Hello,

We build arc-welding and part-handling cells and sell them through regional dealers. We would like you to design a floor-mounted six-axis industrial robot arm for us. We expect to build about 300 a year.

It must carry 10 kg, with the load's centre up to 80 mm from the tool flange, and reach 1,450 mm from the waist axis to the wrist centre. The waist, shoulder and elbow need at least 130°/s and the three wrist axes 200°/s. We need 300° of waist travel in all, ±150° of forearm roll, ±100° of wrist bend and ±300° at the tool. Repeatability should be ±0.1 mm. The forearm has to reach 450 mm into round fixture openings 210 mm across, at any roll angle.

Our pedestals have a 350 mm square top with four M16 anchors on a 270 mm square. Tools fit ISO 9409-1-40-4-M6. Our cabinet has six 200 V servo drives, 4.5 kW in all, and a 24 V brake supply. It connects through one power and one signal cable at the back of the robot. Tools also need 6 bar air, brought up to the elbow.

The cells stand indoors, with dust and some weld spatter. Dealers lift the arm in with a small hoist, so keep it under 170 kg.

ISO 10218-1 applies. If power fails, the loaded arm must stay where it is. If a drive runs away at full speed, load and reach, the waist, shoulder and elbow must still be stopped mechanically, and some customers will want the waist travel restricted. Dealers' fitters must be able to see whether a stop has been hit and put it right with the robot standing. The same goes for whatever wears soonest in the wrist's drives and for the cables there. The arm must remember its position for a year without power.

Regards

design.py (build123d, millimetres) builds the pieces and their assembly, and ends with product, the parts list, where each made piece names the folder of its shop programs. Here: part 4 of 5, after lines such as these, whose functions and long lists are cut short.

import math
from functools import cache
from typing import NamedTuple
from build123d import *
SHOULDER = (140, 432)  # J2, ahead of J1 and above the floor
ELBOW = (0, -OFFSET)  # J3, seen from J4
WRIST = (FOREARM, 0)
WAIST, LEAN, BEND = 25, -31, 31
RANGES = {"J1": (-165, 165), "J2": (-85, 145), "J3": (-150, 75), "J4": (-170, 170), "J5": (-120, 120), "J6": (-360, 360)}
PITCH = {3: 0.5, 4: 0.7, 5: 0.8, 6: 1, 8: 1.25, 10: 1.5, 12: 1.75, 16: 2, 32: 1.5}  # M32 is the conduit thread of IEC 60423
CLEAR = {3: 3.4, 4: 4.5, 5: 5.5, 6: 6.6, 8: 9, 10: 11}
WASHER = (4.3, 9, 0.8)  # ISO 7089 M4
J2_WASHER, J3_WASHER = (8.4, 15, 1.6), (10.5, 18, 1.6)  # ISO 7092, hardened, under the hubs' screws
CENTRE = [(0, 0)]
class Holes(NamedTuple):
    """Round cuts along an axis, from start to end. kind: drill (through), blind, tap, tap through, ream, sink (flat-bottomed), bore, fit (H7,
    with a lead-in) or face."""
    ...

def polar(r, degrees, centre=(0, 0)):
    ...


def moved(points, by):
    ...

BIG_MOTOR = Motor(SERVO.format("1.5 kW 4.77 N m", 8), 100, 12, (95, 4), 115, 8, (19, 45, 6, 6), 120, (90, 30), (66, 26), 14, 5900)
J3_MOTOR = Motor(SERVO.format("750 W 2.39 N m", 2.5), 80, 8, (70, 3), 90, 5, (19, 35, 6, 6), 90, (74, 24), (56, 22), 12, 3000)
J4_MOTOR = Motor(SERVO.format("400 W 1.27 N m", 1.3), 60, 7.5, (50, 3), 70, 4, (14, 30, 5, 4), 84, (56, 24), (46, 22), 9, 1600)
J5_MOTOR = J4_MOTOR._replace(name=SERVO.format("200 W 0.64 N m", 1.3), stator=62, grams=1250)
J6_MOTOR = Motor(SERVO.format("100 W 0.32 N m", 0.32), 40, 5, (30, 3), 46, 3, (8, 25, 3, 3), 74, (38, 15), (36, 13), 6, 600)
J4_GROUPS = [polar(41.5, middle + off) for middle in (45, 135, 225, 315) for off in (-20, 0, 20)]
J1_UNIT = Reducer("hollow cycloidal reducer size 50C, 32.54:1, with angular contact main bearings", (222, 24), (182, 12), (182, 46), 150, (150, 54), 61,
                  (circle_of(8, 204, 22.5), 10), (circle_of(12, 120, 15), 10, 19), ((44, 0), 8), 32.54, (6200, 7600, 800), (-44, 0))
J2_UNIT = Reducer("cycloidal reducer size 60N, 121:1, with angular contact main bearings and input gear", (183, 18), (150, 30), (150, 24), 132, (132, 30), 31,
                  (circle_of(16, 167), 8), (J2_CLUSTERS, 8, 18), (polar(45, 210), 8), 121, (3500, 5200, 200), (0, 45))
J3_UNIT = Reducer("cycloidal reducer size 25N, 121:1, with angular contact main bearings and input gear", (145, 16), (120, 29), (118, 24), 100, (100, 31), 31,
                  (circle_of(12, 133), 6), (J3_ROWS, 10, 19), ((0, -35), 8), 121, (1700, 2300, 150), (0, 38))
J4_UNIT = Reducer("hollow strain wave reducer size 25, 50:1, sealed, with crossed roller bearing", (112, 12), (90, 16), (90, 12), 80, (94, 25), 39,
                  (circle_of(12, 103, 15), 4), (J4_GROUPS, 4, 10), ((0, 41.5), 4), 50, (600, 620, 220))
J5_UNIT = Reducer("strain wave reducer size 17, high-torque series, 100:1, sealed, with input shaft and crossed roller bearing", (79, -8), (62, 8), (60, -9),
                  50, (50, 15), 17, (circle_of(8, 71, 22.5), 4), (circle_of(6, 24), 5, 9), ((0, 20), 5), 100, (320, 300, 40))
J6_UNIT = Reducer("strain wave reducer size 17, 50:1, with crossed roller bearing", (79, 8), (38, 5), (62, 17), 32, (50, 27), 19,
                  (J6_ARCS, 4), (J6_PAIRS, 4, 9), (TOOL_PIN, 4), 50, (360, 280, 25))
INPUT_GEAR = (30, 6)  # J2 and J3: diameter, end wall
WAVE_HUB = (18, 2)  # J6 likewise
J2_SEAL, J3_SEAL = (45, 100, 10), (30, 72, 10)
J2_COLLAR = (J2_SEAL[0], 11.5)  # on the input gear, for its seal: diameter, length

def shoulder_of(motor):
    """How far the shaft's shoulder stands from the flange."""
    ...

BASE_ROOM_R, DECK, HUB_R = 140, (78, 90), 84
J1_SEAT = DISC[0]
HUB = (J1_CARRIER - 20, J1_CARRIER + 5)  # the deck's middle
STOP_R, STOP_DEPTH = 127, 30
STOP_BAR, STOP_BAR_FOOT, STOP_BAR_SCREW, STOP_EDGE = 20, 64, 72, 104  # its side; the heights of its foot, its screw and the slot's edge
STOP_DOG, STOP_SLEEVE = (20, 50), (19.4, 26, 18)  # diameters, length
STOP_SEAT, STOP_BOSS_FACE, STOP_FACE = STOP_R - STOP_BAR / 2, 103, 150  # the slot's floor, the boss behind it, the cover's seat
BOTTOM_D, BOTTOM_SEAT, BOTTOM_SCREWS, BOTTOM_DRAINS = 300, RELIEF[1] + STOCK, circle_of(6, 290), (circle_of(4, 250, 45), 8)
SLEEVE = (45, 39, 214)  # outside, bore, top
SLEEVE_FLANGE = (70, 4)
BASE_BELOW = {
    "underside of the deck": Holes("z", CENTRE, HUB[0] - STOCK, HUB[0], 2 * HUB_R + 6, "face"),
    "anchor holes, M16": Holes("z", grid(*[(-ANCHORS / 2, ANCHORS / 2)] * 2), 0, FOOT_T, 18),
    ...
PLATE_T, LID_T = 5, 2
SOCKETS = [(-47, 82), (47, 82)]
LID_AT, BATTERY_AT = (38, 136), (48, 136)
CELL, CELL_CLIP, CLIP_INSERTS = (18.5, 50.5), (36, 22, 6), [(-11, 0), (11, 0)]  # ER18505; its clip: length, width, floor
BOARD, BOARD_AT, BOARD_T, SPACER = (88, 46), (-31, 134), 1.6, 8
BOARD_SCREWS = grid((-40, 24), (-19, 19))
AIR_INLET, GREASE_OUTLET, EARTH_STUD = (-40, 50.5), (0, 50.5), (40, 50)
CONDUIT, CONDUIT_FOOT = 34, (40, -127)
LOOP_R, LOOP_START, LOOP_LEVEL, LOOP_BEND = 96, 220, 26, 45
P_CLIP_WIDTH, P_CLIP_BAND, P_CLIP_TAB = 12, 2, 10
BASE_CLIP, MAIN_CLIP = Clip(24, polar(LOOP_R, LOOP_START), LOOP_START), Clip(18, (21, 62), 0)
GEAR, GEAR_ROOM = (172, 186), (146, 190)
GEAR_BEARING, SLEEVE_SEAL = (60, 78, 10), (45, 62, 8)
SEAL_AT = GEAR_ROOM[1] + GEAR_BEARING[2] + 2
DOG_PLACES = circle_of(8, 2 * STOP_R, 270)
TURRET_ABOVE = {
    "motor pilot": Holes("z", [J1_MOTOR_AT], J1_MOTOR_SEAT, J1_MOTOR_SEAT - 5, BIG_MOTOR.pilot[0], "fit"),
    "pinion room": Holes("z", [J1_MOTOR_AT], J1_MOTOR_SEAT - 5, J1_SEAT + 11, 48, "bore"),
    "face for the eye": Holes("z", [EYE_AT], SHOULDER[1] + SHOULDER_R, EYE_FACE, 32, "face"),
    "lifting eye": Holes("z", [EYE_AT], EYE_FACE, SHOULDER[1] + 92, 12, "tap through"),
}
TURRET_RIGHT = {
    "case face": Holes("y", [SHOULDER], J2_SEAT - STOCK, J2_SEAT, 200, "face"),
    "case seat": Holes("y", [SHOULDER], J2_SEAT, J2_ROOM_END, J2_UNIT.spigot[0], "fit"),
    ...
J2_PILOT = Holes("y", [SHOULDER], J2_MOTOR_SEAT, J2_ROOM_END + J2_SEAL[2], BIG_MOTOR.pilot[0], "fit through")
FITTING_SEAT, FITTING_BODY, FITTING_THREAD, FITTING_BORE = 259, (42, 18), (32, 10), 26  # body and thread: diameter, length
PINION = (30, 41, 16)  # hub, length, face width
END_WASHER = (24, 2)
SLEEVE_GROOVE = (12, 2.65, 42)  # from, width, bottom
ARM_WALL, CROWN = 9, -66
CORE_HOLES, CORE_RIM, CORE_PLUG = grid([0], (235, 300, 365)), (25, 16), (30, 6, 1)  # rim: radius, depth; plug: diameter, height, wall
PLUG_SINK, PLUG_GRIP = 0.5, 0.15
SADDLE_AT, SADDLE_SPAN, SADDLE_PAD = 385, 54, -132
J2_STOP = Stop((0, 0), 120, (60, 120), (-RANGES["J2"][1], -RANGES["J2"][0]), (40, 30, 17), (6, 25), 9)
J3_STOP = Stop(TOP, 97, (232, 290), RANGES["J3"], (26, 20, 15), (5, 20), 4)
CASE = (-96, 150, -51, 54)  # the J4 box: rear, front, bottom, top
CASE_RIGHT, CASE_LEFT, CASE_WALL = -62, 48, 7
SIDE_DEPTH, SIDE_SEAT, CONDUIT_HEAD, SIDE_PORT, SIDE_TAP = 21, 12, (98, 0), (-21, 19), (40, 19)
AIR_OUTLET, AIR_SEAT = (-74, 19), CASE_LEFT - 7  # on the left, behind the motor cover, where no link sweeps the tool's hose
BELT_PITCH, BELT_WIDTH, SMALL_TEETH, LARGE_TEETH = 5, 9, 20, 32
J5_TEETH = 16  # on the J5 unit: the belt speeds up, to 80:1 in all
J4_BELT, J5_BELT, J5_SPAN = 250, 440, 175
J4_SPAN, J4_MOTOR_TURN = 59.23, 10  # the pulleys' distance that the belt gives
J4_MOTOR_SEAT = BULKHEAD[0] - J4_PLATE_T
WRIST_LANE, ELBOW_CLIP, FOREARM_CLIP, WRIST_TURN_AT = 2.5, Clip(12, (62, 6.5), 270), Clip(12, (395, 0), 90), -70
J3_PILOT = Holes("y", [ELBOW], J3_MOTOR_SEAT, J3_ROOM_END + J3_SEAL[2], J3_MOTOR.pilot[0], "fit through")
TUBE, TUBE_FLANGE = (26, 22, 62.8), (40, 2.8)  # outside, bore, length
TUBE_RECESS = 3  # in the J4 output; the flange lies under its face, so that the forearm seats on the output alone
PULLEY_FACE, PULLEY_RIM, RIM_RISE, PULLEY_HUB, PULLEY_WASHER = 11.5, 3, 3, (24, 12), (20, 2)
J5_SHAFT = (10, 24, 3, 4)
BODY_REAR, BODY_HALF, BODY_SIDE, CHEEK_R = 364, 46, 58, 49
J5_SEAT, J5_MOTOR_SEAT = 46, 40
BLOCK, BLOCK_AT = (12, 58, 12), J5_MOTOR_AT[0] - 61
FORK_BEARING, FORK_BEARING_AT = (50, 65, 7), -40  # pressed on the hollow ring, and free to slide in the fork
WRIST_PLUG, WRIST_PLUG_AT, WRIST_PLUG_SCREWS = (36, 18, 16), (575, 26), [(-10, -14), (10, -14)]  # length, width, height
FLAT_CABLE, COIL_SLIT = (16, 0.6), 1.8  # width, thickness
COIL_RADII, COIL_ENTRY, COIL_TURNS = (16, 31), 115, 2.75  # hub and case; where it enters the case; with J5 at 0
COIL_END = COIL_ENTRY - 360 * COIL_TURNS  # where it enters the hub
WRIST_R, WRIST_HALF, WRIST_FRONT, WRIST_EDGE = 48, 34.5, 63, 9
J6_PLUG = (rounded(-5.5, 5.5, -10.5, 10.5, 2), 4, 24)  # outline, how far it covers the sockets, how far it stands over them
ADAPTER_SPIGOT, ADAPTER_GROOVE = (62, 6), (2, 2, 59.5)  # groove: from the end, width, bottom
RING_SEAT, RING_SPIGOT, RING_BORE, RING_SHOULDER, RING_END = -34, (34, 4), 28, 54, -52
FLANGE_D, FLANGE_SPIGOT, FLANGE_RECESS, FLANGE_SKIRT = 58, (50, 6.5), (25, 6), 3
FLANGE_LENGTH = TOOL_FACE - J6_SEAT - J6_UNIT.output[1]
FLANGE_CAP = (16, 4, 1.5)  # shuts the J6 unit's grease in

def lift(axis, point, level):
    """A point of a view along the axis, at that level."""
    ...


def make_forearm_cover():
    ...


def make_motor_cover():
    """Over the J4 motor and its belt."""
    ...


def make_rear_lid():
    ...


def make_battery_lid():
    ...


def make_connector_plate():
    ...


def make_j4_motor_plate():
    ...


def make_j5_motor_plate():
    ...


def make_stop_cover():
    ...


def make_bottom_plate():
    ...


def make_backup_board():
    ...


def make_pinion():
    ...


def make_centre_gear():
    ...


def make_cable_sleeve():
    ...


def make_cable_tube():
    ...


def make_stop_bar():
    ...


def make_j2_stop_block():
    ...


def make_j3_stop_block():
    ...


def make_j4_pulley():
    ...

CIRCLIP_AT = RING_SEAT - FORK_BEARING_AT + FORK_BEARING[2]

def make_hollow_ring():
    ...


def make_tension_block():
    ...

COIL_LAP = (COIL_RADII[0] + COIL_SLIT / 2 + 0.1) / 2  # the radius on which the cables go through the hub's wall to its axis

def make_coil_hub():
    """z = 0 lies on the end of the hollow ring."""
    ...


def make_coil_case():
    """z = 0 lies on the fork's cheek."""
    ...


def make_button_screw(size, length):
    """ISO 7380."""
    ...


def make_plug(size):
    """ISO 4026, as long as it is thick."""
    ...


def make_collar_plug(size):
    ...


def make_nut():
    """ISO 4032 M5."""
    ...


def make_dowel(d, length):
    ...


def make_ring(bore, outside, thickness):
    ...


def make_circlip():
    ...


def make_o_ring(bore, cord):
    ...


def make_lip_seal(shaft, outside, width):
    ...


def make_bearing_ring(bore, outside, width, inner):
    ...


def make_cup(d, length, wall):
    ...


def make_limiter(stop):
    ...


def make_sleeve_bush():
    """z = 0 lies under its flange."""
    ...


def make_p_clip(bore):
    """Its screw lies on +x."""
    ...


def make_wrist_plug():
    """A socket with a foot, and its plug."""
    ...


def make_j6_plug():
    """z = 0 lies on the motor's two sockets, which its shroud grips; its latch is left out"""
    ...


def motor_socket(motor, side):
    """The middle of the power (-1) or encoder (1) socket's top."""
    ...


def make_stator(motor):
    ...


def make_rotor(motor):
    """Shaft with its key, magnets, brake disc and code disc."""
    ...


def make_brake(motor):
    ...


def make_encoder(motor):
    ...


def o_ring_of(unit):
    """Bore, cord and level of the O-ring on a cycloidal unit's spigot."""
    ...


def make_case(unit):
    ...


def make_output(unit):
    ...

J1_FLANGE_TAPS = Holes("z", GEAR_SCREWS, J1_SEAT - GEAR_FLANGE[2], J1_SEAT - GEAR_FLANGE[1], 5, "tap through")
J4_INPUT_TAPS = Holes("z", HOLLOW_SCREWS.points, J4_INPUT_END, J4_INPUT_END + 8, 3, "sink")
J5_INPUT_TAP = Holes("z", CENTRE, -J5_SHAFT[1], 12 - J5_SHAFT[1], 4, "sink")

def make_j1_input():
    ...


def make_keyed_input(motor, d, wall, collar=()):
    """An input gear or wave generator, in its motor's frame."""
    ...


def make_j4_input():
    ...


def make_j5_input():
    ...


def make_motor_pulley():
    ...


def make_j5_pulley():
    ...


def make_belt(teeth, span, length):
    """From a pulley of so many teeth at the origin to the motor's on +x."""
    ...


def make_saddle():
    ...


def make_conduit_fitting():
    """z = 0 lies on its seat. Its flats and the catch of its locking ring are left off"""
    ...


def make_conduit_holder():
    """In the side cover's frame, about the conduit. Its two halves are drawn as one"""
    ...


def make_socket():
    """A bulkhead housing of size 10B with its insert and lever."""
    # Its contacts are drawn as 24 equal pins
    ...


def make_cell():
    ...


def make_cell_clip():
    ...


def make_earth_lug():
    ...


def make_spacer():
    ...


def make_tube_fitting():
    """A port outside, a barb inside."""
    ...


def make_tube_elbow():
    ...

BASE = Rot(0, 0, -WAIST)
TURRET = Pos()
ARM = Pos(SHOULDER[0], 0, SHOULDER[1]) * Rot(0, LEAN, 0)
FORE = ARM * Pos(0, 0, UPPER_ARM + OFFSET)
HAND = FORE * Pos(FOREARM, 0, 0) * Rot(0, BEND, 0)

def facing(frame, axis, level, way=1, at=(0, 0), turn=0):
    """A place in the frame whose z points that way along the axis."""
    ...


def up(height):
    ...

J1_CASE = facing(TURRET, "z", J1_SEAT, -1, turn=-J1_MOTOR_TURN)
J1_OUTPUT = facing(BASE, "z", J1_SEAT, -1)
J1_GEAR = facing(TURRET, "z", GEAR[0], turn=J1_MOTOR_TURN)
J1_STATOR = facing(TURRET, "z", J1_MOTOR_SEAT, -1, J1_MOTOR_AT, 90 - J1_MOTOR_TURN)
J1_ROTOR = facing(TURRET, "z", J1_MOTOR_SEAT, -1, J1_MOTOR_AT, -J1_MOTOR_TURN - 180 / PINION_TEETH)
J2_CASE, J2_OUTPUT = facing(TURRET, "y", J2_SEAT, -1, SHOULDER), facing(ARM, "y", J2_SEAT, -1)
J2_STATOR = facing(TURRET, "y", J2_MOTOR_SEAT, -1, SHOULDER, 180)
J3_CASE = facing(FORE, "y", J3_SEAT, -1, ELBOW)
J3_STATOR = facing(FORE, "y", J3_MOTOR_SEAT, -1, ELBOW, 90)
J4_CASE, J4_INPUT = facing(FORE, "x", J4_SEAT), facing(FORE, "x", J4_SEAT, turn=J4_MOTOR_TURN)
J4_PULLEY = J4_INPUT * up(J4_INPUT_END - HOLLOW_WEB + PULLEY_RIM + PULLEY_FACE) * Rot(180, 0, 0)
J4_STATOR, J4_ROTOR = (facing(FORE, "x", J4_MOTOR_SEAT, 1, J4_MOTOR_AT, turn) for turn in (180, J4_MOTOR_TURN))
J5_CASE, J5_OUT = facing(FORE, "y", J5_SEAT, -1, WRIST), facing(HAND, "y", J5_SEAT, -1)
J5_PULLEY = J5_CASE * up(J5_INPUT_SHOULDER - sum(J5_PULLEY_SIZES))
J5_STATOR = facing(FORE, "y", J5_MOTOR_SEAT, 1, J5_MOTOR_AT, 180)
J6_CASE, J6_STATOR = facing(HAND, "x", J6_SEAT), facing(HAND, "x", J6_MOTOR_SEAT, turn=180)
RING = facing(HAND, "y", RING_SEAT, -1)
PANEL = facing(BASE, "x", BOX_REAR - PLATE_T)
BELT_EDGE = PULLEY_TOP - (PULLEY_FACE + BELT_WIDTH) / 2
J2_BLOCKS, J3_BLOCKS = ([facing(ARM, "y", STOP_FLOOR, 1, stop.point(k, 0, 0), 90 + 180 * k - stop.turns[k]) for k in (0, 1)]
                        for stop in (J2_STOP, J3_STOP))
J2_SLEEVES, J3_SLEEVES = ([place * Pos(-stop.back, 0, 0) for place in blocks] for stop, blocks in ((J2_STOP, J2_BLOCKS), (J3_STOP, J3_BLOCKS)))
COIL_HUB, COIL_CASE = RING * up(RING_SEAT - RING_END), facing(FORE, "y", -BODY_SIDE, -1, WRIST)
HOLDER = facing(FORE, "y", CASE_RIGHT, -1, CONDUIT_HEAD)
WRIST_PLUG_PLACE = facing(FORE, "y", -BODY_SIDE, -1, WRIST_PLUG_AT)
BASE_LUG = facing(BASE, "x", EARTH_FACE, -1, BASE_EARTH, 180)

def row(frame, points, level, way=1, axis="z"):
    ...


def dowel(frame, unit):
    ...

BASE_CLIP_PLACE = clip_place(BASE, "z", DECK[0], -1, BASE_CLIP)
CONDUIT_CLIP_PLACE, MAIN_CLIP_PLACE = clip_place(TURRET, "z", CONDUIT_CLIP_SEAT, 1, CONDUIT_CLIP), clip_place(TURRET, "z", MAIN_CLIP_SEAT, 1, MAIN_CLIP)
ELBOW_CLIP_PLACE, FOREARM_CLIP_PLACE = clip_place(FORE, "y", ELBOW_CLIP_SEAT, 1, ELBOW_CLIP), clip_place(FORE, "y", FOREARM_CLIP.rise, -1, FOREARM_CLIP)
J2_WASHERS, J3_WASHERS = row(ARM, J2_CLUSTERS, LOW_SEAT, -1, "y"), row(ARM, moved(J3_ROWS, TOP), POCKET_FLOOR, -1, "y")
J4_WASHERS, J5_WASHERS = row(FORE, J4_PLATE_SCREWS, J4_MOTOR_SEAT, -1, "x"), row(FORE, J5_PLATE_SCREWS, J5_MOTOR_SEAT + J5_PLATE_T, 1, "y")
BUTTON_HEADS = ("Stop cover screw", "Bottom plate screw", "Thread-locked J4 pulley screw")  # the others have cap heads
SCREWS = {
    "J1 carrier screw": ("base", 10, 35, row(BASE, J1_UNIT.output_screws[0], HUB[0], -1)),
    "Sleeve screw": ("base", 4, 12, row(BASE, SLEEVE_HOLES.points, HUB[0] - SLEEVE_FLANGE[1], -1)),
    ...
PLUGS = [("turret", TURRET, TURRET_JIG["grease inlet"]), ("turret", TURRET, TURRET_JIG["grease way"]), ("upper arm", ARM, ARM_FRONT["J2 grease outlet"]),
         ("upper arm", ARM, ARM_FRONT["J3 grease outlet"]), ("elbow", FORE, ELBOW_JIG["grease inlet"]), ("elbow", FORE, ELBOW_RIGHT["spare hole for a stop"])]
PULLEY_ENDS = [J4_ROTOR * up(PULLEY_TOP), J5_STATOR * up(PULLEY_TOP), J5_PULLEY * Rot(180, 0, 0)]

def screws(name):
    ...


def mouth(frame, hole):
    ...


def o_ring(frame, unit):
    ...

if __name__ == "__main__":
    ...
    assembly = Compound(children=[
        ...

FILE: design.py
        facing(FORE, "y", CASE_LEFT) * make_motor_cover(),  # Elbow motor cover-1
        facing(FORE, "x", CASE[0] - LID_T) * make_rear_lid(),  # Elbow rear lid-1
        *[facing(FORE, "y", side * BODY_SIDE, side) * make_forearm_cover() for side in (-1, 1)],  # Forearm cover
        PANEL * make_connector_plate(),  # Connector plate-1
        PANEL * up(-LID_T) * make_battery_lid(),  # Battery lid-1
        facing(PANEL, "z", PLATE_T + SPACER, 1, BOARD_AT) * make_backup_board(),  # Backup board-1
        *[place * make_spacer() for place in row(PANEL, moved(BOARD_SCREWS, BOARD_AT), PLATE_T)],  # Board spacer
        facing(PANEL, "z", 0, 1, BATTERY_AT) * make_cell_clip(),  # Cell clip-1
        facing(PANEL, "x", BATTERY_AT[0] - CELL[1] / 2, 1, (BATTERY_AT[1], CELL_CLIP[2] + CELL[0] / 2)) * make_cell(),  # Backup battery-1
        facing(PANEL, "z", 0, -1, SOCKETS[0]) * make_socket(),  # Motor socket-1
        facing(PANEL, "z", 0, -1, SOCKETS[1]) * make_socket(),  # Encoder socket-1
        facing(PANEL, "z", 0, -1, EARTH_STUD) * make_nut(),  # Earth nut-1
        facing(PANEL, "z", PLATE_T, 1, EARTH_STUD) * make_earth_lug(),  # Earth lug-1
        BASE_LUG * make_earth_lug(),  # Earth lug-2
        facing(PANEL, "z", 0, -1, AIR_INLET) * make_tube_fitting(),  # Tube fitting-1
        facing(FORE, "y", AIR_SEAT, 1, AIR_OUTLET) * make_tube_fitting(),  # Tube fitting-2
        facing(PANEL, "z", 0, -1, GREASE_OUTLET) * make_tube_fitting(),  # Tube fitting-3
        facing(PANEL, "z", -3, -1, GREASE_OUTLET) * make_plug(5),  # Port plug-1
        facing(FORE, "y", CASE_RIGHT - SIDE_DEPTH, -1, SIDE_TAP) * make_plug(5),  # Port plug-2
        facing(FORE, "y", CASE_RIGHT - SIDE_DEPTH, -1, SIDE_PORT) * make_collar_plug(8),  # Cover plug-1
        mouth(BASE, BASE_BELOW["grease outlet"]) * make_tube_elbow(),  # Tube elbow-1
        BASE_CLIP_PLACE * make_p_clip(BASE_CLIP.bore),  # Base clip-1
        *[place * make_p_clip(MAIN_CLIP.bore) for place in (CONDUIT_CLIP_PLACE, MAIN_CLIP_PLACE)],  # Harness clip
        BASE * up(BOTTOM_SEAT - LID_T) * make_bottom_plate(),  # Bottom plate-1
        *[facing(BASE, "z", *end) * make_sleeve_bush() for end in ((HUB[0] - SLEEVE_FLANGE[1], -1), (SLEEVE[2], 1))],  # Sleeve bush
        *[place * make_p_clip(ELBOW_CLIP.bore) for place in (ELBOW_CLIP_PLACE, FOREARM_CLIP_PLACE)],  # Wrist lead clip
        WRIST_PLUG_PLACE * make_wrist_plug(),  # Wrist plug-1
        facing(HAND, "y", -motor_socket(J6_MOTOR, 1)[0], -1) * make_j6_plug(),  # J6 plug-1
        COIL_HUB * make_coil_hub(),  # Coil hub-1
        COIL_CASE * make_coil_case(),  # Coil case-1
        J6_CASE * up(J6_UNIT.output[1] + FLANGE_LENGTH - FLANGE_RECESS[1] - FLANGE_CAP[1]) * make_cup(*FLANGE_CAP),  # Flange cap-1
        *[place * make_cup(CORE_PLUG[0] + PLUG_GRIP, *CORE_PLUG[1:]) for place in row(ARM, CORE_HOLES, CROWN - PLUG_SINK, -1, "y")],  # Core plug
        *[place * make_ring(*WASHER) for place in J4_WASHERS + J5_WASHERS],  # Washer
        *[place * make_ring(*J2_WASHER) for place in J2_WASHERS],  # J2 hub washer
        *[place * make_ring(*J3_WASHER) for place in J3_WASHERS],  # J3 hub washer
        facing(TURRET, "z", FITTING_SEAT, 1, CONDUIT_FOOT) * make_conduit_fitting(),  # Conduit fitting-1
        HOLDER * make_conduit_holder(),  # Conduit holder-1
        facing(ARM, "y", SADDLE_PAD, -1, (0, SADDLE_AT)) * make_saddle(),  # Conduit saddle-1
        J1_CASE * make_case(J1_UNIT),  # J1 reducer case-1
        J1_OUTPUT * make_output(J1_UNIT),  # J1 reducer carrier-1
        J1_CASE * make_j1_input(),  # J1 reducer input-1
        o_ring(J1_CASE, J1_UNIT),  # J1 O-ring-1
        J1_GEAR * make_centre_gear(),  # Centre gear-1
        up(GEAR_ROOM[1]) * make_bearing_ring(*GEAR_BEARING, True),  # Gear bearing inner ring-1
        up(GEAR_ROOM[1]) * make_bearing_ring(*GEAR_BEARING, False),  # Gear bearing outer ring-1
        facing(TURRET, "z", SEAL_AT + SLEEVE_SEAL[2], -1) * make_lip_seal(*SLEEVE_SEAL),  # Sleeve seal-1
        BASE * up(HUB[0] - SLEEVE_FLANGE[1]) * make_cable_sleeve(),  # Cable sleeve-1
        up(HUB[0] - SLEEVE_FLANGE[1] + SLEEVE_GROOVE[0] + SLEEVE_GROOVE[1] / 2) * make_o_ring(SLEEVE_GROOVE[2], 2),  # Sleeve O-ring-1
        facing(BASE, "z", STOP_BAR_FOOT, 1, (0, STOP_R)) * make_stop_bar(),  # Stop bar-1
        facing(BASE, "y", STOP_FACE + LID_T, -1) * make_stop_cover(),  # Stop cover-1
        facing(TURRET, "z", J1_SEAT + STOP_DEPTH, -1, DOG_PLACES[0]) * make_dowel(*STOP_DOG),  # Stop dog-1
        facing(TURRET, "z", J1_SEAT, -1, DOG_PLACES[0]) * make_ring(*STOP_SLEEVE),  # J1 buffer-1
        *[place * make_stator(BIG_MOTOR) for place in (J1_STATOR, J2_STATOR)],  # Main motor stator

        *[place * make_rotor(BIG_MOTOR) for place in (J1_ROTOR, J2_STATOR)],  # Main motor rotor
        *[place * make_brake(BIG_MOTOR) for place in (J1_STATOR, J2_STATOR)],  # Main motor brake
        *[place * make_encoder(BIG_MOTOR) for place in (J1_STATOR, J2_STATOR)],  # Main motor encoder
        J1_ROTOR * up(shoulder_of(BIG_MOTOR)) * make_pinion(),  # Pinion-1
        J1_ROTOR * up(shoulder_of(BIG_MOTOR) + PINION[1]) * make_ring(CLEAR[6], *END_WASHER),  # Pinion washer-1
        J2_CASE * make_case(J2_UNIT),  # J2 reducer case-1
        J2_OUTPUT * make_output(J2_UNIT),  # J2 reducer carrier-1
        J2_STATOR * make_keyed_input(BIG_MOTOR, *INPUT_GEAR, J2_COLLAR),  # J2 reducer input-1
        o_ring(J2_CASE, J2_UNIT),  # J2 O-ring-1
        facing(TURRET, "y", J2_PILOT.end, -1, SHOULDER) * make_lip_seal(*J2_SEAL),  # J2 input seal-1
        *[place * make_j2_stop_block() for place in J2_BLOCKS],  # J2 stop block
        *[place * make_limiter(J2_STOP) for place in J2_SLEEVES],  # J2 stop sleeve
        J3_CASE * make_case(J3_UNIT),  # J3 reducer case-1
        J3_CASE * make_output(J3_UNIT),  # J3 reducer carrier-1
        J3_STATOR * make_keyed_input(J3_MOTOR, *INPUT_GEAR),  # J3 reducer input-1
        o_ring(J3_CASE, J3_UNIT),  # J3 O-ring-1
        facing(FORE, "y", J3_PILOT.end, -1, ELBOW) * make_lip_seal(*J3_SEAL),  # J3 input seal-1
        *[place * make_j3_stop_block() for place in J3_BLOCKS],  # J3 stop block
        *[place * make_limiter(J3_STOP) for place in J3_SLEEVES],  # J3 stop sleeve
        *[dowel(*where) for where in ((J1_OUTPUT, J1_UNIT), (J2_OUTPUT, J2_UNIT), (J3_CASE, J3_UNIT))],  # Carrier dowel
        J3_STATOR * make_stator(J3_MOTOR),  # J3 motor stator-1
        J3_STATOR * make_rotor(J3_MOTOR),  # J3 motor rotor-1
        J3_STATOR * make_brake(J3_MOTOR),  # J3 motor brake-1
        J3_STATOR * make_encoder(J3_MOTOR),  # J3 motor encoder-1
        J4_CASE * make_case(J4_UNIT),  # J4 reducer case-1
        J4_CASE * make_output(J4_UNIT),  # J4 reducer output-1
        J4_INPUT * make_j4_input(),  # J4 reducer input-1
        *[dowel(*where) for where in ((J4_CASE, J4_UNIT), (J6_CASE, J6_UNIT))],  # Output dowel
        dowel(J5_OUT, J5_UNIT),  # Wrist dowel-1
        facing(J4_CASE, "z", J4_UNIT.output[1] - TUBE_RECESS + TUBE_FLANGE[1], -1) * make_cable_tube(),  # Cable tube-1
        J4_PULLEY * make_j4_pulley(),  # J4 pulley-1
        J4_STATOR * make_stator(J4_MOTOR),  # J4 motor stator-1
        J4_ROTOR * make_rotor(J4_MOTOR),  # J4 motor rotor-1
        J4_STATOR * make_brake(J4_MOTOR),  # J4 motor brake-1
        J4_STATOR * make_encoder(J4_MOTOR),  # J4 motor encoder-1
        facing(FORE, "x", J4_MOTOR_SEAT) * make_j4_motor_plate(),  # J4 motor plate-1
        facing(FORE, "x", J4_MOTOR_SEAT + BELT_EDGE, turn=J4_MOTOR_TURN) * make_belt(LARGE_TEETH, J4_SPAN, J4_BELT),  # J4 belt-1
        *[place * up(shoulder_of(J4_MOTOR)) * make_motor_pulley() for place in (J4_ROTOR, J5_STATOR)],  # Motor pulley
        *[place * make_ring(CLEAR[4], *PULLEY_WASHER) for place in PULLEY_ENDS],  # Pulley washer
        *[place * up(PULLEY_WASHER[1]) * make_button_screw(4, 12) for place in PULLEY_ENDS],  # Thread-locked pulley screw
        J5_CASE * make_case(J5_UNIT),  # J5 reducer case-1
        J5_OUT * make_output(J5_UNIT),  # J5 reducer output-1
        J5_CASE * make_j5_input(),  # J5 reducer input-1
        J5_PULLEY * make_j5_pulley(),  # J5 pulley-1
        J5_STATOR * make_stator(J5_MOTOR),  # J5 motor stator-1
        J5_STATOR * make_rotor(J5_MOTOR),  # J5 motor rotor-1
        J5_STATOR * make_brake(J5_MOTOR),  # J5 motor brake-1
        J5_STATOR * make_encoder(J5_MOTOR),  # J5 motor encoder-1
        facing(FORE, "y", J5_MOTOR_SEAT) * make_j5_motor_plate(),  # J5 motor plate-1
        facing(FORE, "y", J5_MOTOR_SEAT, 1, (BLOCK_AT, 0)) * make_tension_block(),  # Tension block-1
        facing(FORE, "y", J5_MOTOR_SEAT + BELT_EDGE, 1, WRIST, 180) * make_belt(J5_TEETH, J5_SPAN, J5_BELT),  # J5 belt-1
        RING * make_hollow_ring(),  # Hollow ring-1
        RING * up(RING_SEAT - FORK_BEARING_AT) * make_bearing_ring(*FORK_BEARING, True),  # Fork bearing inner ring-1
        RING * up(RING_SEAT - FORK_BEARING_AT) * make_bearing_ring(*FORK_BEARING, False),  # Fork bearing outer ring-1
        RING * up(CIRCLIP_AT) * make_circlip(),  # Circlip-1
        J6_CASE * make_case(J6_UNIT),  # J6 reducer case-1
        J6_CASE * make_output(J6_UNIT),  # J6 reducer output-1
        J6_STATOR * make_keyed_input(J6_MOTOR, *WAVE_HUB),  # J6 reducer input-1
        J6_STATOR * make_stator(J6_MOTOR),  # J6 motor stator-1
        J6_STATOR * make_rotor(J6_MOTOR),  # J6 motor rotor-1
        J6_STATOR * make_brake(J6_MOTOR),  # J6 motor brake-1
        J6_STATOR * make_encoder(J6_MOTOR),  # J6 motor encoder-1
        facing(HAND, "x", WRIST_FRONT - ADAPTER_SPIGOT[1] + ADAPTER_GROOVE[0] + ADAPTER_GROOVE[1] / 2) * make_o_ring(ADAPTER_GROOVE[2], 1.5),  # Adapter O-ring-1
        *[mouth(frame, hole) * make_plug(6) for _, frame, hole in PLUGS],  # Plug
        mouth(TURRET, TURRET_RIGHT["spare hole for a stop"]) * make_plug(8),  # Cheek plug-1
        mouth(TURRET, TURRET_ABOVE["lifting eye"]) * make_plug(12),  # Eye plug-1
        *screws("J1 carrier screw"),  # J1 carrier screw
        *screws("Sleeve screw"),  # Sleeve screw
        *screws("Base clip screw"),  # Base clip screw
        *screws("Stop bar screw"),  # Stop bar screw
        *screws("Stop cover screw"),  # Stop cover screw
        *screws("Bottom plate screw"),  # Bottom plate screw
        *screws("Connector plate screw"),  # Connector plate screw
        *screws("Socket screw"),  # Socket screw
        *screws("Battery lid screw"),  # Battery lid screw
        *screws("Cell clip screw"),  # Cell clip screw
        *screws("Board screw"),  # Board screw
        *screws("Earth screw"),  # Earth screw
        *screws("Base earth screw"),  # Base earth screw
        *screws("J1 case screw"),  # J1 case screw
        *screws("J1 motor screw"),  # J1 motor screw
        *screws("J2 case screw"),  # J2 case screw
        *screws("J2 motor screw"),  # J2 motor screw
        *screws("Shoulder cap screw"),  # Shoulder cap screw
        *screws("Hood screw"),  # Hood screw
        *screws("Turret clip screw"),  # Turret clip screw
        *screws("Thread-locked centre gear screw"),  # Thread-locked centre gear screw
        *screws("Thread-locked pinion screw"),  # Thread-locked pinion screw
        *screws("Thread-locked J2 input screw"),  # Thread-locked J2 input screw
        *screws("J2 hub screw"),  # J2 hub screw
        *screws("J3 hub screw"),  # J3 hub screw
        *screws("Thread-locked J2 stop screw"),  # Thread-locked J2 stop screw
        *screws("Thread-locked J3 stop screw"),  # Thread-locked J3 stop screw
        *screws("Arm cover screw"),  # Arm cover screw
        *screws("Saddle screw"),  # Saddle screw
        *screws("J3 case screw"),  # J3 case screw
        *screws("J3 motor screw"),  # J3 motor screw
        *screws("Elbow cap screw"),  # Elbow cap screw
        *screws("J4 case screw"),  # J4 case screw
        *screws("J4 motor screw"),  # J4 motor screw
        *screws("J4 plate screw"),  # J4 plate screw
        *screws("Elbow clip screw"),  # Elbow clip screw
        *screws("Side cover screw"),  # Side cover screw
        *screws("Holder screw"),  # Holder screw
        *screws("Motor cover screw"),  # Motor cover screw
        *screws("Rear lid screw"),  # Rear lid screw
        *screws("Thread-locked J3 input screw"),  # Thread-locked J3 input screw
        *screws("Thread-locked J4 pulley screw"),  # Thread-locked J4 pulley screw
        *screws("Root screw"),  # Root screw
        *screws("J5 case screw"),  # J5 case screw
        *screws("J5 motor screw"),  # J5 motor screw
        *screws("J5 plate screw"),  # J5 plate screw
        *screws("Block screw"),  # Block screw
        *screws("Thread-locked tension screw"),  # Thread-locked tension screw
        *screws("Forearm clip screw"),  # Forearm clip screw
        *screws("Wrist plug screw"),  # Wrist plug screw
        *screws("Coil case screw"),  # Coil case screw
        *screws("Right cover screw"),  # Right cover screw
        *screws("Left cover screw"),  # Left cover screw
        *screws("Thread-locked J5 output screw"),  # Thread-locked J5 output screw
        *screws("Ring screw"),  # Ring screw
        *screws("Coil hub screw"),  # Coil hub screw
        *screws("Adapter screw"),  # Adapter screw
        *screws("J6 motor screw"),  # J6 motor screw
        *screws("J6 case screw"),  # J6 case screw
        *screws("Thread-locked J6 input screw"),  # Thread-locked J6 input screw
        *screws("Flange screw"),  # Flange screw
    ])

    YELLOW, BLACK, BLACKENED = "#f2e428 paint", "#1d1d1f paint", "blackened steel"
    IRON, CAST_ALUMINIUM, ALUMINIUM, SHEET, GEAR_STEEL = "ductile iron", "aluminium A356", "aluminium 6061-T6", "steel DC01", "case-hardening steel 16MnCr5"
    MADE = {
        "Base": (IRON, BLACK), "Turret": (IRON, YELLOW),
        **dict.fromkeys(["Upper arm", "Elbow housing", "Forearm", "Wrist body", "Cable hood", "Shoulder cap", "Elbow cap", "Elbow side cover",
                         "Elbow motor cover", "Forearm cover"], (CAST_ALUMINIUM, YELLOW)),
        "J6 adapter": (ALUMINIUM, YELLOW), "Arm cover": (SHEET, YELLOW), "Elbow rear lid": (SHEET, YELLOW),
        "Connector plate": ("mild steel S235", BLACK), "Battery lid": (SHEET, BLACK), "Backup board": ("FR4", "green plastic"),
        "Pinion": (GEAR_STEEL, "steel"), "Centre gear": (GEAR_STEEL, "steel"),
        **dict.fromkeys(["Tool flange", "Cable sleeve", "Hollow ring", "Tension block"], ("steel C45", BLACKENED)),
        **dict.fromkeys(["J4 motor plate", "J5 motor plate"], ("mild steel S235", "zinc steel")),
        **dict.fromkeys(["J2 stop block", "J3 stop block"], ("PA6", "#f2e428 plastic")), **dict.fromkeys(["Coil hub", "Coil case"], ("PA12", "white plastic")),
        "Stop bar": ("structural steel S355", "zinc steel"), "Stop cover": ("PC", "clear"), "Bottom plate": (SHEET, BLACK),
        "J4 pulley": (ALUMINIUM, "aluminium"), "Cable tube": (ALUMINIUM, "aluminium"),
    }

    def copies(name):
        return [f"{name}-{k + 1}" for k in range(len(SCREWS[name][3]))]

    def threads(*patterns):
        return [{"male": False, "d": h.d, "pitch": PITCH[h.d], "from": lift(h.axis, at, h.start), "to": lift(h.axis, at, h.end)} for h in patterns
                for at in h.points]

    def male_thread(d, length):
        return [{"male": True, "d": d, "pitch": PITCH[d], "from": (0, 0, 0), "to": (0, 0, -length)}]

    def motor_pieces(name, motor):
        end = Holes("z", CENTRE, motor.shaft[1], motor.shaft[1] - 3 * motor.shaft[3], motor.shaft[3])
        parts = {"stator": (0.58, "black paint"), "rotor": (0.22, "steel"), "brake": (0.17, "dark grey paint"), "encoder": (0.03, "#b3261e plastic")}
        return {f"{name} {part}": {"bought": motor.name, "material": "steel", "finish": finish, "grams": round(share * motor.grams),
                                   **({"threads": threads(end)} if part == "rotor" else {})}
                for part, (share, finish) in parts.items()}

    def unit_pieces(joint, unit, output, *input_taps):
        places, size, depth = unit.output_screws
        taps = {"case": [], output: threads(Holes("z", places, unit.output[1], unit.output[1] - depth, size)), "input": threads(*input_taps)}
        return {f"{joint} reducer {part}": {"bought": unit.name, "material": "steel", "finish": "steel" if part == "input" else BLACKENED, "grams": grams,
                                            **({"threads": holes} if holes else {})}
                for (part, holes), grams in zip(taps.items(), unit.grams)}

    def bearing_pieces(name, bought, grams):
        return {f"{name} {side} ring": {"bought": bought, "material": "bearing steel 100Cr6", "finish": "steel", "grams": grams / 2}
                for side in ("inner", "outer")}

    def soft(bought, grams, material="rubber NBR"):
        return {"bought": bought, "material": material, "finish": "black rubber", "grams": grams}

    PIECES = {
        **{name: {"folder": name.lower().replace(" ", "_"), "material": material, "finish": finish} for name, (material, finish) in MADE.items()},
        **{name: {"bought": f"ISO{7380 if name in BUTTON_HEADS else 4762} M{size}x{length}", "finish": BLACKENED}
           for name, (_, size, length, _) in SCREWS.items()},
        **motor_pieces("Main motor", BIG_MOTOR), **motor_pieces("J3 motor", J3_MOTOR), **motor_pieces("J4 motor", J4_MOTOR),
        **motor_pieces("J5 motor", J5_MOTOR), **motor_pieces("J6 motor", J6_MOTOR),
        **unit_pieces("J1", J1_UNIT, "carrier", J1_FLANGE_TAPS), **unit_pieces("J2", J2_UNIT, "carrier"), **unit_pieces("J3", J3_UNIT, "carrier"),
        **unit_pieces("J4", J4_UNIT, "output", J4_INPUT_TAPS), **unit_pieces("J5", J5_UNIT, "output", J5_INPUT_TAP), **unit_pieces("J6", J6_UNIT, "output"),
        **bearing_pieces("Gear bearing", "ball bearing 6812, 60 x 78 x 10", 104), **bearing_pieces("Fork bearing", "ball bearing 6810-2RS, 50 x 65 x 7", 52),
        **{f"{joint} O-ring": {"bought": f"ORING {o_ring_of(unit)[0]}x2"} for joint, unit in (("J1", J1_UNIT), ("J2", J2_UNIT), ("J3", J3_UNIT))},
        "Sleeve O-ring": {"bought": f"ORING {SLEEVE_GROOVE[2]}x2"}, "Adapter O-ring": {"bought": f"ORING {ADAPTER_GROOVE[2]}x1.5"},
        **{name: soft("radial shaft seal {} x {} x {}, NBR".format(*sizes), grams)
           for name, sizes, grams in (("Sleeve seal", SLEEVE_SEAL, 22), ("J2 input seal", J2_SEAL, 85), ("J3 input seal", J3_SEAL, 48))},
        "J4 belt": soft(f"timing belt HTD {J4_BELT}-5M-9, 5 mm pitch", 9, "rubber CR"),
        "J5 belt": soft(f"timing belt HTD {J5_BELT}-5M-9, 5 mm pitch", 16, "rubber CR"),
        **{name: {"bought": f"timing pulley HTD {teeth}-5M-09 with one flange, bore {shaft[0]} H7 with keyway", "material": "aluminium",
                  "finish": "aluminium", "grams": grams}
           for name, teeth, shaft, grams in (("Motor pulley", SMALL_TEETH, J4_MOTOR.shaft, 32), ("J5 pulley", J5_TEETH, J5_SHAFT, 13))},
        "Pulley washer": {"bought": "shaft end washer 4.5 x 20 x 2", "material": "steel", "finish": BLACKENED, "grams": 5},
        "Stop dog": {"bought": "hardened dowel pin ISO 8734 20 x 50", "material": "bearing steel 100Cr6", "finish": "steel", "grams": 122},
        "J1 buffer": soft("buffer sleeve for a pin of 20, 26 x 18, polyurethane 90 Shore A", 5, "TPU"),
        "Core plug": {"bought": "sealing cap DIN 443, 30", "material": "steel", "finish": "zinc steel", "grams": 9},
        **{f"{joint} hub washer": {"bought": f"hardened washer ISO 7092 M{size}, 300 HV", "material": "steel", "finish": BLACKENED, "grams": grams}
           for joint, size, grams in (("J2", 8, 1.5), ("J3", 10, 2))},
        "Flange cap": soft(f"sealing end cap {FLANGE_CAP[0]} x {FLANGE_CAP[1]}, NBR on steel", 2), "Washer": {"bought": "ISO7089 M4"},
        "Port plug": {"bought": "ISO4026 M5x5", "finish": BLACKENED},
        "Sleeve bush": {"bought": "flanged polymer bush ISO 3547, 35 x 39 x 16", "material": "PA6", "finish": "black plastic", "grams": 6},
        **{f"{joint} stop sleeve": {"bought": "compression limiter for M{}, steel, {:g} x {:g} x {:g}".format(stop.screw[0], *stop.limiter),
                                    "material": "steel", "finish": "zinc steel", "grams": 2} for joint, stop in (("J2", J2_STOP), ("J3", J3_STOP))},
        "J6 plug": {"bought": "keyed and latched motor plug for flat cable, 6 poles 5 A 250 V and 6 screened poles", "material": "PA6",
                    "finish": "black plastic", "grams": 7},
        **{name: {"bought": f"rubber-lined cable clamp DIN 3016, {clip.bore} x {P_CLIP_WIDTH}", "material": "steel", "finish": "zinc steel", "grams": grams}
           for name, clip, grams in (("Base clip", BASE_CLIP, 11), ("Harness clip", MAIN_CLIP, 9), ("Wrist lead clip", ELBOW_CLIP, 7))},
        "Wrist plug": {"bought": "keyed and latched connector pair with mounting foot, 6 poles 5 A 250 V and 6 screened poles", "material": "PA6",
                       "finish": "black plastic", "grams": 20},
        "Earth lug": {"bought": "angled ring terminal M5, 4 mm2", "material": "copper", "finish": "steel", "grams": 2},
        "Carrier dowel": {"bought": "ISO2338 8x16"}, "Output dowel": {"bought": "ISO2338 4x14"}, "Wrist dowel": {"bought": "ISO2338 5x14"},
        "Thread-locked pulley screw": {"bought": "ISO7380 M4x12", "finish": BLACKENED},
        "Plug": {"bought": "ISO4026 M6x6", "finish": BLACKENED}, "Cheek plug": {"bought": "ISO4026 M8x8", "finish": BLACKENED},
        "Eye plug": {"bought": "screw plug M12, polyamide", "material": "PA6", "finish": "#f2e428 plastic", "grams": 2, "threads": male_thread(12, 12)},
        "Cover plug": {"bought": "screw plug M8 with collar, polyamide", "material": "PA6", "finish": "black plastic", "grams": 1, "threads": male_thread(8, 8)},
        "Earth nut": {"bought": "ISO4032 M5"},
        "Pinion washer": {"bought": "shaft end washer 6.6 x 24 x 2", "material": "steel", "finish": BLACKENED, "grams": 7},
        "Circlip": {"bought": "circlip DIN 471 50 x 2", "material": "spring steel", "finish": BLACKENED, "grams": 10, "flexible": True},
        "Conduit fitting": {"bought": f"straight conduit fitting M32 x 1.5 with locking ring, for corrugated conduit {CONDUIT}", "material": "PA6",
                            "finish": "black plastic", "grams": 16, "threads": male_thread(*FITTING_THREAD)},
        "Conduit holder": {"bought": f"flanged conduit holder in two halves, with locking ribs, for corrugated conduit {CONDUIT}", "material": "PA6",
                           "finish": "black plastic", "grams": 12},
        "Conduit saddle": {"bought": "conduit saddle 34 mm", "material": "steel", "finish": "zinc steel", "grams": 18},
        "Board spacer": {"bought": "hexagon spacer M3 x 8, male and female", "material": "brass", "finish": "brass", "grams": 2,
                         "threads": male_thread(3, PLATE_T) + threads(Holes("z", CENTRE, SPACER, SPACER - 6, 3))},
        "Tube fitting": {"bought": "barbed bulkhead fitting M8 for 6 x 4 tube, with M5 port", "material": "brass", "finish": "black plastic", "grams": 6,
                         "threads": male_thread(8, 6) + threads(Holes("z", CENTRE, 3, -3, 5))},
        "Tube elbow": {"bought": "barbed swivel elbow M6 for 6 x 4 tube", "material": "brass", "finish": "brass", "grams": 7, "threads": male_thread(6, 6)},
        "Backup battery": {"bought": "primary lithium cell ER18505, 3.6 V 4 Ah, with protection fuse, lead and plug", "material": "steel",
                           "finish": "#5b3fa0 plastic", "grams": 30},
        "Cell clip": {"bought": "snap-in clip for 18.5 mm, with two M4 inserts", "material": "PA6", "finish": "black plastic", "grams": 10,
                      "threads": threads(Holes("z", CLIP_INSERTS, 0, CELL_CLIP[2] - 1, 4))},
        "Motor socket": {"bought": "heavy-duty connector socket size 10B, keyed, modular: 6 poles 40 A and 25 poles 10 A 250 V with earth, "
                                   "supply inlet for the 200 V motors and 24 V brakes",
                         "material": "aluminium", "finish": BLACK, "grams": 260},
        "Encoder socket": {"bought": "heavy-duty connector socket size 10B, keyed, 42 poles, screened, for the encoders", "material": "aluminium",
                           "finish": BLACK, "grams": 240},
    }

    def motor_copies(name, k=1, parts=("stator", "brake", "encoder")):
        return [f"{name} {part}-{k}" for part in parts]

    def ones(*names):
        return [f"{name}-1" for name in names]

    STOP_BLOCKS, STOP_SLEEVES = ([f"{joint} stop {piece}-{k}" for joint in ("J2", "J3") for k in (1, 2)] for piece in ("block", "sleeve"))
    WASHERS = [f"Washer-{k + 1}" for k in range(len(J4_WASHERS + J5_WASHERS))]
    J2_HUB_WASHERS, J3_HUB_WASHERS = ([name.replace("screw", "washer") for name in copies(f"{joint} hub screw")] for joint in ("J2", "J3"))
    CORE_PLUGS = [f"Core plug-{k + 1}" for k in range(len(CORE_HOLES))]
    ELBOW_WASHERS, FOREARM_WASHERS = WASHERS[:len(J4_WASHERS)], WASHERS[len(J4_WASHERS):]
    BODIES = {
        "base": [*ones("Base", "Connector plate", "Battery lid", "Backup board", "Backup battery", "Motor socket", "Encoder socket", "Earth nut",
                       "Earth lug", "Cell clip", "Tube fitting", "Tube elbow", "Port plug", "Base clip", "J1 reducer carrier", "Carrier dowel",
                       "Cable sleeve", "Sleeve O-ring", "Sleeve bush", "Stop bar", "Stop cover", "Bottom plate"),
                 "Sleeve bush-2", "Tube fitting-3", "Earth lug-2", *(f"Board spacer-{k}" for k in (1, 2, 3, 4))],
        "turret": [*ones("Turret", "Cable hood", "Shoulder cap", "J1 reducer case", "J1 O-ring", "Gear bearing outer ring", "Sleeve seal", "Stop dog",
                         "J2 reducer case", "J2 O-ring", "J2 input seal", "J1 buffer", "Harness clip", "Conduit fitting", "Eye plug",
                         "Cheek plug"), "Harness clip-2", *motor_copies("Main motor"), *motor_copies("Main motor", 2)],
        "J1 gear": ones("J1 reducer input", "Centre gear", "Gear bearing inner ring"),
        "J1 rotor": ones("Main motor rotor", "Pinion", "Pinion washer"),
        "J2 rotor": ["Main motor rotor-2", "J2 reducer input-1"],
        "upper arm": [*ones("Upper arm", "Arm cover", "J2 reducer carrier", "J3 reducer carrier", "Conduit saddle"), "Carrier dowel-2", "Carrier dowel-3",
                      *STOP_BLOCKS, *STOP_SLEEVES, *CORE_PLUGS, *J2_HUB_WASHERS, *J3_HUB_WASHERS],
        "elbow": [*ones("Elbow housing", "Elbow cap", "Elbow side cover", "Elbow motor cover", "Elbow rear lid", "Conduit holder", "J3 reducer case",
                        "J3 O-ring", "J3 input seal", "Wrist lead clip", "J4 reducer case", "J4 motor plate", "J4 belt"),
                  "Tube fitting-2", "Port plug-2", "Cover plug-1", *ELBOW_WASHERS, *motor_copies("J3 motor"), *motor_copies("J4 motor")],
        "J3 rotor": ones("J3 motor rotor", "J3 reducer input"),
        "J4 input": ones("J4 reducer input", "J4 pulley"),
        "J4 rotor": ones("J4 motor rotor", "Motor pulley", "Pulley washer", "Thread-locked pulley screw"),
        "forearm": [*ones("Forearm", "Forearm cover", "J4 reducer output", "Output dowel", "Cable tube", "J5 reducer case", "J5 motor plate", "Tension block",
                          "J5 belt", "Fork bearing outer ring", "Wrist plug", "Coil case"),
                    "Forearm cover-2", "Wrist lead clip-2", *FOREARM_WASHERS, *motor_copies("J5 motor")],
        "J5 input": [*ones("J5 reducer input", "J5 pulley"), "Pulley washer-3", "Thread-locked pulley screw-3"],
        "J5 rotor": ["J5 motor rotor-1", "Motor pulley-2", "Pulley washer-2", "Thread-locked pulley screw-2"],
        "wrist": [*ones("Wrist body", "J6 adapter", "Adapter O-ring", "J5 reducer output", "Hollow ring", "Fork bearing inner ring", "Circlip",
                        "Wrist dowel", "J6 plug", "Coil hub", "J6 reducer case"), *motor_copies("J6 motor")],
        "J6 rotor": ones("J6 motor rotor", "J6 reducer input"),
        "flange": [*ones("Tool flange", "Flange cap", "J6 reducer output"), "Output dowel-2"],
    }
    for name, (body, *_) in SCREWS.items():
        BODIES[body] += copies(name)
    for k, (body, *_) in enumerate(PLUGS):
        BODIES[body].append(f"Plug-{k + 1}")

    def point(frame, *at):
        return [round(v, 3) for v in (frame * Pos(*at)).position]

    def heading(frame, *way):
        return [round(v, 6) for v in ((frame * Pos(*way)).position - frame.position).normalized()]

    def hinge(name, on, moves, frame, way=1, posed=None):
        travel = {} if posed is None else {"range": [end - posed for end in RANGES[name]]}
        return {"name": name, "type": "hinge", "on": on, "moves": moves, "at": point(frame, 0, 0, 0), "axis": heading(frame, 0, 0, way), **travel}

    def geared(follows, drive, ratio, *between):
        return {"follows": follows, "drive": drive, "ratio": ratio, "between": ones(*between), "unit": True}

    def drive(joint, motor, rated, peak, speed, k=1):
        return {"joint": joint, "by": motor_copies(motor, k, ("stator", "rotor")), "rated": rated, "peak": peak, "speed": speed, "brake": True}

    def feature(h, size, **more):
        return {"at": list(lift(h.axis, h.points[0], (h.start + h.end) / 2)), "d": h.d, "size": size, **more}

    def located(*holes, close=()):
        """close: seats that set a mesh, or lie in line with another."""
        return {"general": "ISO 2768-mK", "features": [
            feature(h, "H8" if h.d > 100 else "H7", position=0.06 if h in close else 0.09 if h.d > 100 else 0.07) for h in (*holes, *close)]}

    def coaxial(seat, pilot, third, close=()):
        """A reducer's face and seat are datums A and B, and its motor's pilot lies less than 0.02 off their axis; third: a point on datum C."""
        (a, b), r, others = seat.points[0], seat.d / 2, located(close=close)
        datums = [list(lift(seat.axis, (a + r + 2, b), seat.start)), list(lift(seat.axis, (a + r, b), (seat.start + seat.end) / 2)), list(third)]
        return {**others, "datums": datums, "features": [*others["features"], feature(seat, "H7"), feature(pilot, "H7", position=0.035)]}

    def put(names, frame=None, way=1, travel=30):
        """A step: the copies come along the frame's z, from that side."""
        names = [name if name[0] == "@" or name.rpartition("-")[2].isdigit() else f"{name}-1" for name in ([names] if isinstance(names, str) else names)]
        return {"put": names, **({"from": heading(frame, 0, 0, way), "travel": travel} if frame else {})}

    def fasten(*names):
        return [put(copies(name), SCREWS[name][3][0], 1, SCREWS[name][2] + 1) for name in names]

    def plug(*numbers):
        return [put(f"Plug-{k}", mouth(*PLUGS[k - 1][1:]), 1, 7) for k in numbers]

    def stretch(name):
        return {"put": [f"{name}-1"], "in_place": "opened"}

    def steer(name, frame, *moves):
        """A step of several straight moves, from the copy's place outward."""
        return {"put": [name], "path": [[math.hypot(*move) * v for v in heading(frame, *move)] for move in moves]}

    def group(name, steps, frame, way, travel):
        return [{"group": name, "steps": steps}, put(f"@{name}", frame, way, travel)]

    def whole_motor(name, k=1):
        return motor_copies(name, k, ("stator", "rotor", "brake", "encoder"))

    def whole_unit(joint, output):
        return [f"{joint} reducer {part}" for part in ("case", output, "input")]

    def end_washer(k, frame):
        return [put(f"Pulley washer-{k}", frame, 1, 5), put(f"Thread-locked pulley screw-{k}", frame, 1, 13)]

    LEFT, AHEAD, STOP_SIDE = facing(TURRET, "y", 0), facing(FORE, "x", 0), facing(BASE, "y", 0)
    # The harness is pulled in before the covers go on, and the clips and the conduit's holder are closed round it; here they go in empty
    ORDER = [
        put("Turret"),
        put("Sleeve seal", TURRET, -1, 70),
        # The dowel is pressed while an anvil still reaches the back of the J1 carrier
        *group("J1 unit", [put(whole_unit("J1", "carrier")), put("Carrier dowel-1", TURRET, -1, 12), stretch("J1 O-ring"), put("Centre gear", TURRET),
                           *fasten("Thread-locked centre gear screw"), put(["Gear bearing inner ring", "Gear bearing outer ring"], TURRET, 1, 15)],
               TURRET, -1, 60),
        *fasten("J1 case screw"), put("Stop dog", TURRET, -1, 35), put("J1 buffer", TURRET, -1, 25),
        *group("base", [put("Base"), put("Tube elbow", TURRET, -1, 10), put("Earth lug-2", BASE_LUG, 1, 70), *fasten("Base earth screw")], TURRET, -1, 100),
        *fasten("J1 carrier screw"),
        *group("sleeve", [put("Cable sleeve"), stretch("Sleeve O-ring"), put("Sleeve bush-1", TURRET, -1, 20)], TURRET, -1, 220), *fasten("Sleeve screw"),
        put("Sleeve bush-2", TURRET, 1, 120),
        put("Base clip", TURRET, -1, 80), *fasten("Base clip screw"), *plug(1), put("Cheek plug", LEFT, -1, 9), put("Eye plug", TURRET, 1, 13),
        put("Harness clip", TURRET, 1, 130), steer("Harness clip-2", TURRET, (0, 0, 15), (-35, 0, 0), (0, 0, 120)), *fasten("Turret clip screw"),
        *group("J1 motor", [put(whole_motor("Main motor")), put("Pinion", J1_ROTOR, 1, 45), put("Pinion washer", J1_ROTOR, 1, 5),
                            *fasten("Thread-locked pinion screw")], TURRET, 1, 160), *fasten("J1 motor screw"),
        put("J2 input seal", LEFT, -1, 45), *plug(2),
        *group("J2 unit", [put(["J2 reducer case", "J2 reducer carrier"]), stretch("J2 O-ring"), put("Carrier dowel-2", LEFT, -1, 12)], LEFT, -1, 50),
        *fasten("J2 case screw"),
        *group("J2 motor", [put(whole_motor("Main motor", 2)), put("J2 reducer input", LEFT, -1, 50), *fasten("Thread-locked J2 input screw")], LEFT, 1,
               150), *fasten("J2 motor screw"),
        put("Shoulder cap", LEFT, 1, 100), *fasten("Shoulder cap screw"),
        *group("upper arm", [put("Upper arm"), put(STOP_BLOCKS + CORE_PLUGS, LEFT, 1, 45), put(STOP_SLEEVES, LEFT, 1, 45),
                             *fasten("Thread-locked J2 stop screw", "Thread-locked J3 stop screw")], LEFT, -1, 50),
        put(J2_HUB_WASHERS, LEFT, -1, 12), *fasten("J2 hub screw"), *plug(3, 4),
        *group("elbow", [
            put("Elbow housing"), put("J3 input seal", LEFT, -1, 70), *plug(5, 6),
            *group("J3 unit", [put(["J3 reducer case", "J3 reducer carrier"]), stretch("J3 O-ring"), put("Carrier dowel-3", LEFT, -1, 12)], LEFT, -1, 80),
            *fasten("J3 case screw"),
            *group("J3 motor", [put(whole_motor("J3 motor")), put("J3 reducer input", LEFT, -1, 40), *fasten("Thread-locked J3 input screw")], LEFT, 1,
                   120), *fasten("J3 motor screw"),
            put("Elbow cap", LEFT, 1, 110), *fasten("Elbow cap screw"),
            put("Wrist lead clip-1", LEFT, 1, 100), *fasten("Elbow clip screw"),
            # The belt goes in by the motor's window; then each pulley enters its loop from the side that has no flange
            steer("J4 belt-1", FORE, (0, 0, 8), (0, 80, 0)),
            *group("J4 unit", [put(whole_unit("J4", "output")), put("J4 pulley", AHEAD, -1, 15), *fasten("Thread-locked J4 pulley screw"),
                               put("Output dowel-1", AHEAD, 1, 10)], AHEAD, 1, 70), *fasten("J4 case screw"),
            put("Cable tube", AHEAD, 1, 85),
            {"group": "J4 motor", "steps": [put(whole_motor("J4 motor")), put("J4 motor plate", AHEAD, 1, 35), *fasten("J4 motor screw"),
                                            put("Motor pulley-1", AHEAD), *end_washer(1, AHEAD)]},
            steer("@J4 motor", FORE, (-15, 0, 0), (0, 100, 0)), put(ELBOW_WASHERS, AHEAD, -1, 5), *fasten("J4 plate screw"),
        ], LEFT, 1, 30), put(J3_HUB_WASHERS, LEFT, -1), *fasten("J3 hub screw"),
        *group("forearm", [
            put("Forearm"), put("Wrist lead clip-2", LEFT, -1, 70), *fasten("Forearm clip screw"),
            *group("wrist body", [put("Wrist body"), put("Wrist dowel", LEFT, 1, 12)], AHEAD, 1, 110),
            put(whole_unit("J5", "output"), LEFT, 1, 40),
            *fasten("J5 case screw", "Thread-locked J5 output screw"),
            *group("fork bearing", [put("Hollow ring"), put(["Fork bearing inner ring", "Fork bearing outer ring"], LEFT, -1, 15), stretch("Circlip")],
                   LEFT, -1, 35), *fasten("Ring screw"),
            *group("J6 drive", [put("J6 adapter"), stretch("Adapter O-ring"), put(whole_motor("J6 motor"), J6_CASE, -1, 40), *fasten("J6 motor screw"),
                                put("J6 reducer input", J6_CASE),
                                *fasten("Thread-locked J6 input screw"), put(["J6 reducer case", "J6 reducer output"], J6_CASE), *fasten("J6 case screw")],
                                J6_CASE, 1, 105),
            *fasten("Adapter screw"),
            *group("tool flange", [put("Tool flange"), put("Output dowel-2", J6_CASE, -1, 15)], J6_CASE, 1, 30), *fasten("Flange screw"),
            put("Flange cap", J6_CASE, 1, 15), put("J6 plug", LEFT, -1, 40), put("Coil hub", LEFT, -1, 15), *fasten("Coil hub screw"),
            put("Coil case", LEFT, -1, 25), put("Wrist plug", LEFT, -1), *fasten("Coil case screw", "Wrist plug screw"),
            *group("J5 motor", [put(whole_motor("J5 motor")), put("J5 motor plate", LEFT, 1, 35), *fasten("J5 motor screw"), put("Motor pulley-2", LEFT)],
                   LEFT, 1, 135),
            put("Tension block", LEFT), *fasten("Block screw"), put("J5 belt", LEFT, 1, 15), put("J5 pulley", LEFT), *end_washer(2, LEFT), *end_washer(3, LEFT),
            put(FOREARM_WASHERS, LEFT, 1, 5), *fasten("Thread-locked tension screw", "J5 plate screw"),
        ], AHEAD, 1, 30),

        *[{"put": [name for name, (y, _) in zip(copies("Root screw"), J4_GROUPS) if y * side > 0],
           "path": [[27 * v for v in heading(FORE, 1, 0, 0)], [0, 80 * side, 0]]} for side in (-1, 1)],
        put("Conduit saddle", LEFT, -1, 45), *fasten("Saddle screw"), put("Arm cover", LEFT, -1), *fasten("Arm cover screw"),
        *group("hood", [put("Cable hood"), put("Conduit fitting", TURRET, 1, 45)], LEFT, -1, 110), *fasten("Hood screw"),
        *group("side cover", [put("Elbow side cover"), put("Conduit holder", LEFT, 1, 25), *fasten("Holder screw")], LEFT, -1, 30),
        *fasten("Side cover screw"),
        put(["Cover plug", "Port plug-2"], LEFT, -1, 15), put("Tube fitting-2", LEFT, 1, 20),
        put("Elbow motor cover", LEFT, 1, 55), *fasten("Motor cover screw"), put("Elbow rear lid", AHEAD, -1), *fasten("Rear lid screw"),
        put("Forearm cover-1", LEFT, -1), *fasten("Right cover screw"), put("Forearm cover-2", LEFT), *fasten("Left cover screw"),
        *group("connector plate", [
            put("Connector plate"), put(["Motor socket", "Encoder socket"], PANEL, -1), put("Earth lug", PANEL), *fasten("Socket screw", "Earth screw"),
            put("Earth nut", PANEL, -1, 15),
            put(["Tube fitting-1", "Tube fitting-3"], PANEL, -1, 15), put("Port plug-1", PANEL, -1, 6),
            put([f"Board spacer-{k}" for k in (1, 2, 3, 4)], PANEL, 1, 6), put("Backup board", PANEL), *fasten("Board screw"),
        ], PANEL, -1, 40), *fasten("Connector plate screw"),
        *group("battery", [put("Battery lid"), put("Cell clip", PANEL), *fasten("Cell clip screw"), put("Backup battery", facing(PANEL, "x", 0), 1, 50)],
               PANEL, -1, 30), *fasten("Battery lid screw"),
        put("Bottom plate", TURRET, -1, 10), *fasten("Bottom plate screw"),
        put("Stop bar", STOP_SIDE, 1, 40), *fasten("Stop bar screw"), put("Stop cover", STOP_SIDE, 1, 10), *fasten("Stop cover screw"),
    ]

    def on(body, frame, *corners):
        return [(body, (frame * Pos(*corner)).position) for corner in corners]

    def cable(d, finish, corners):
        """Straight from corner to corner, with bends of a little over three diameters. A point that has a heading of its own is no corner."""
        ways = [(b[1] - a[1]).normalized() for a, b in zip(corners, corners[1:])]
        through = []
        for (body, at, *own), before, after in zip(corners, ways[:1] + ways, ways + ways[-1:]):
            if own or before is after:
                through.append((body, at, *(own or [after])))
            else:
                reach = max(3.3 * d * math.tan(math.radians(before.get_angle(after) / 2)), 2)
                through += [(body, at - before * reach, before), (body, at + after * reach, after)]
        return {"d": d, "finish": finish, "through": [[body, [round(v, 2) for v in at], [round(v, 4) for v in way]] for body, at, way in through]}

    def loop(start, *legs):
        """Places along a bundle that leaves along the start's x. A leg is a length, or a bend: "left" or "up", degrees, radius, and how far it climbs."""
        places = [start]
        for leg in legs:
            if not isinstance(leg, tuple):
                places.append(places[-1] * Pos(leg, 0, 0))
                continue
            toward, degrees, r, climb = leg
            count, side = math.ceil(abs(degrees) / 50), math.copysign(r, degrees)
            centre, turn = (Pos(0, side, 0), Rot(0, 0, degrees / count)) if toward == "left" else (up(side), Rot(0, -degrees / count, 0))
            for _ in range(count):
                places.append(places[-1] * centre * turn * centre.inverse() * up(climb / count))
        return places

    def along(body, places, left, over):
        return [(body, (place * Pos(0, left, over)).position, Vector(heading(place, 1, 0, 0))) for place in places]

    LOOP_TOP = DECK[0] - BASE_CLIP.rise
    WAIST_LOOP = loop(facing(BASE, "z", LOOP_TOP, 1, BASE_CLIP.at, LOOP_START + 90), ("left", 450 - LOOP_START, LOOP_R, LOOP_LEVEL - LOOP_TOP), LOOP_BEND,
                      ("left", 180, LOOP_R / 2, 0), ("up", 90, LOOP_BEND, 0))

    def coil(layer):
        """From the plug on the cheek into the case, round the spiral, through the hub's wall, and folded into the ring."""
        off, level, sweep = layer * (FLAT_CABLE[1] + 0.05) / 2, -BODY_SIDE - FLAT_CABLE[0] / 2, 360 * COIL_TURNS + BEND
        outer, inner, count = COIL_RADII[1] + 0.1 - COIL_SLIT / 2, 2 * COIL_LAP, round(sweep / 45)

        def on_arc(body, r, turn, centre=WRIST, closing=0):
            (x, z), (a, b) = polar(r, turn, centre), polar(1, turn - 90 - closing)
            return body, (FORE * Pos(x, level, z)).position, Vector(heading(FORE, a, 0, b))

        closing = math.degrees(math.log(outer / inner) / math.radians(sweep))
        spiral = [on_arc("forearm" if k < count / 2 else "wrist", outer * (inner / outer) ** (k / count) + off, COIL_ENTRY - sweep * k / count,
                         closing=closing * (0 < k < count)) for k in range(count + 1)]
        end = COIL_END - BEND
        lap = [on_arc("wrist", COIL_LAP + off, end - turn, polar(COIL_LAP, end, WRIST)) for turn in (45, 90, 135, 180)]
        fold, mouth_at = polar(3, end + 90, polar(-off, end, WRIST)), polar(30, COIL_ENTRY + 90, polar(outer + off, COIL_ENTRY, WRIST))
        start = WRIST_PLUG_AT[0] + WRIST_PLUG[0] / 2
        return (on("forearm", FORE, *((x, level, WRIST_PLUG_AT[1] + off) for x in (start, start + 15)), (mouth_at[0], level, mouth_at[1])) + spiral + lap
                + on("wrist", FORE, *((fold[0], y, fold[1]) for y in (level, -motor_socket(J6_MOTOR, 1)[0] - J6_PLUG[2]))))
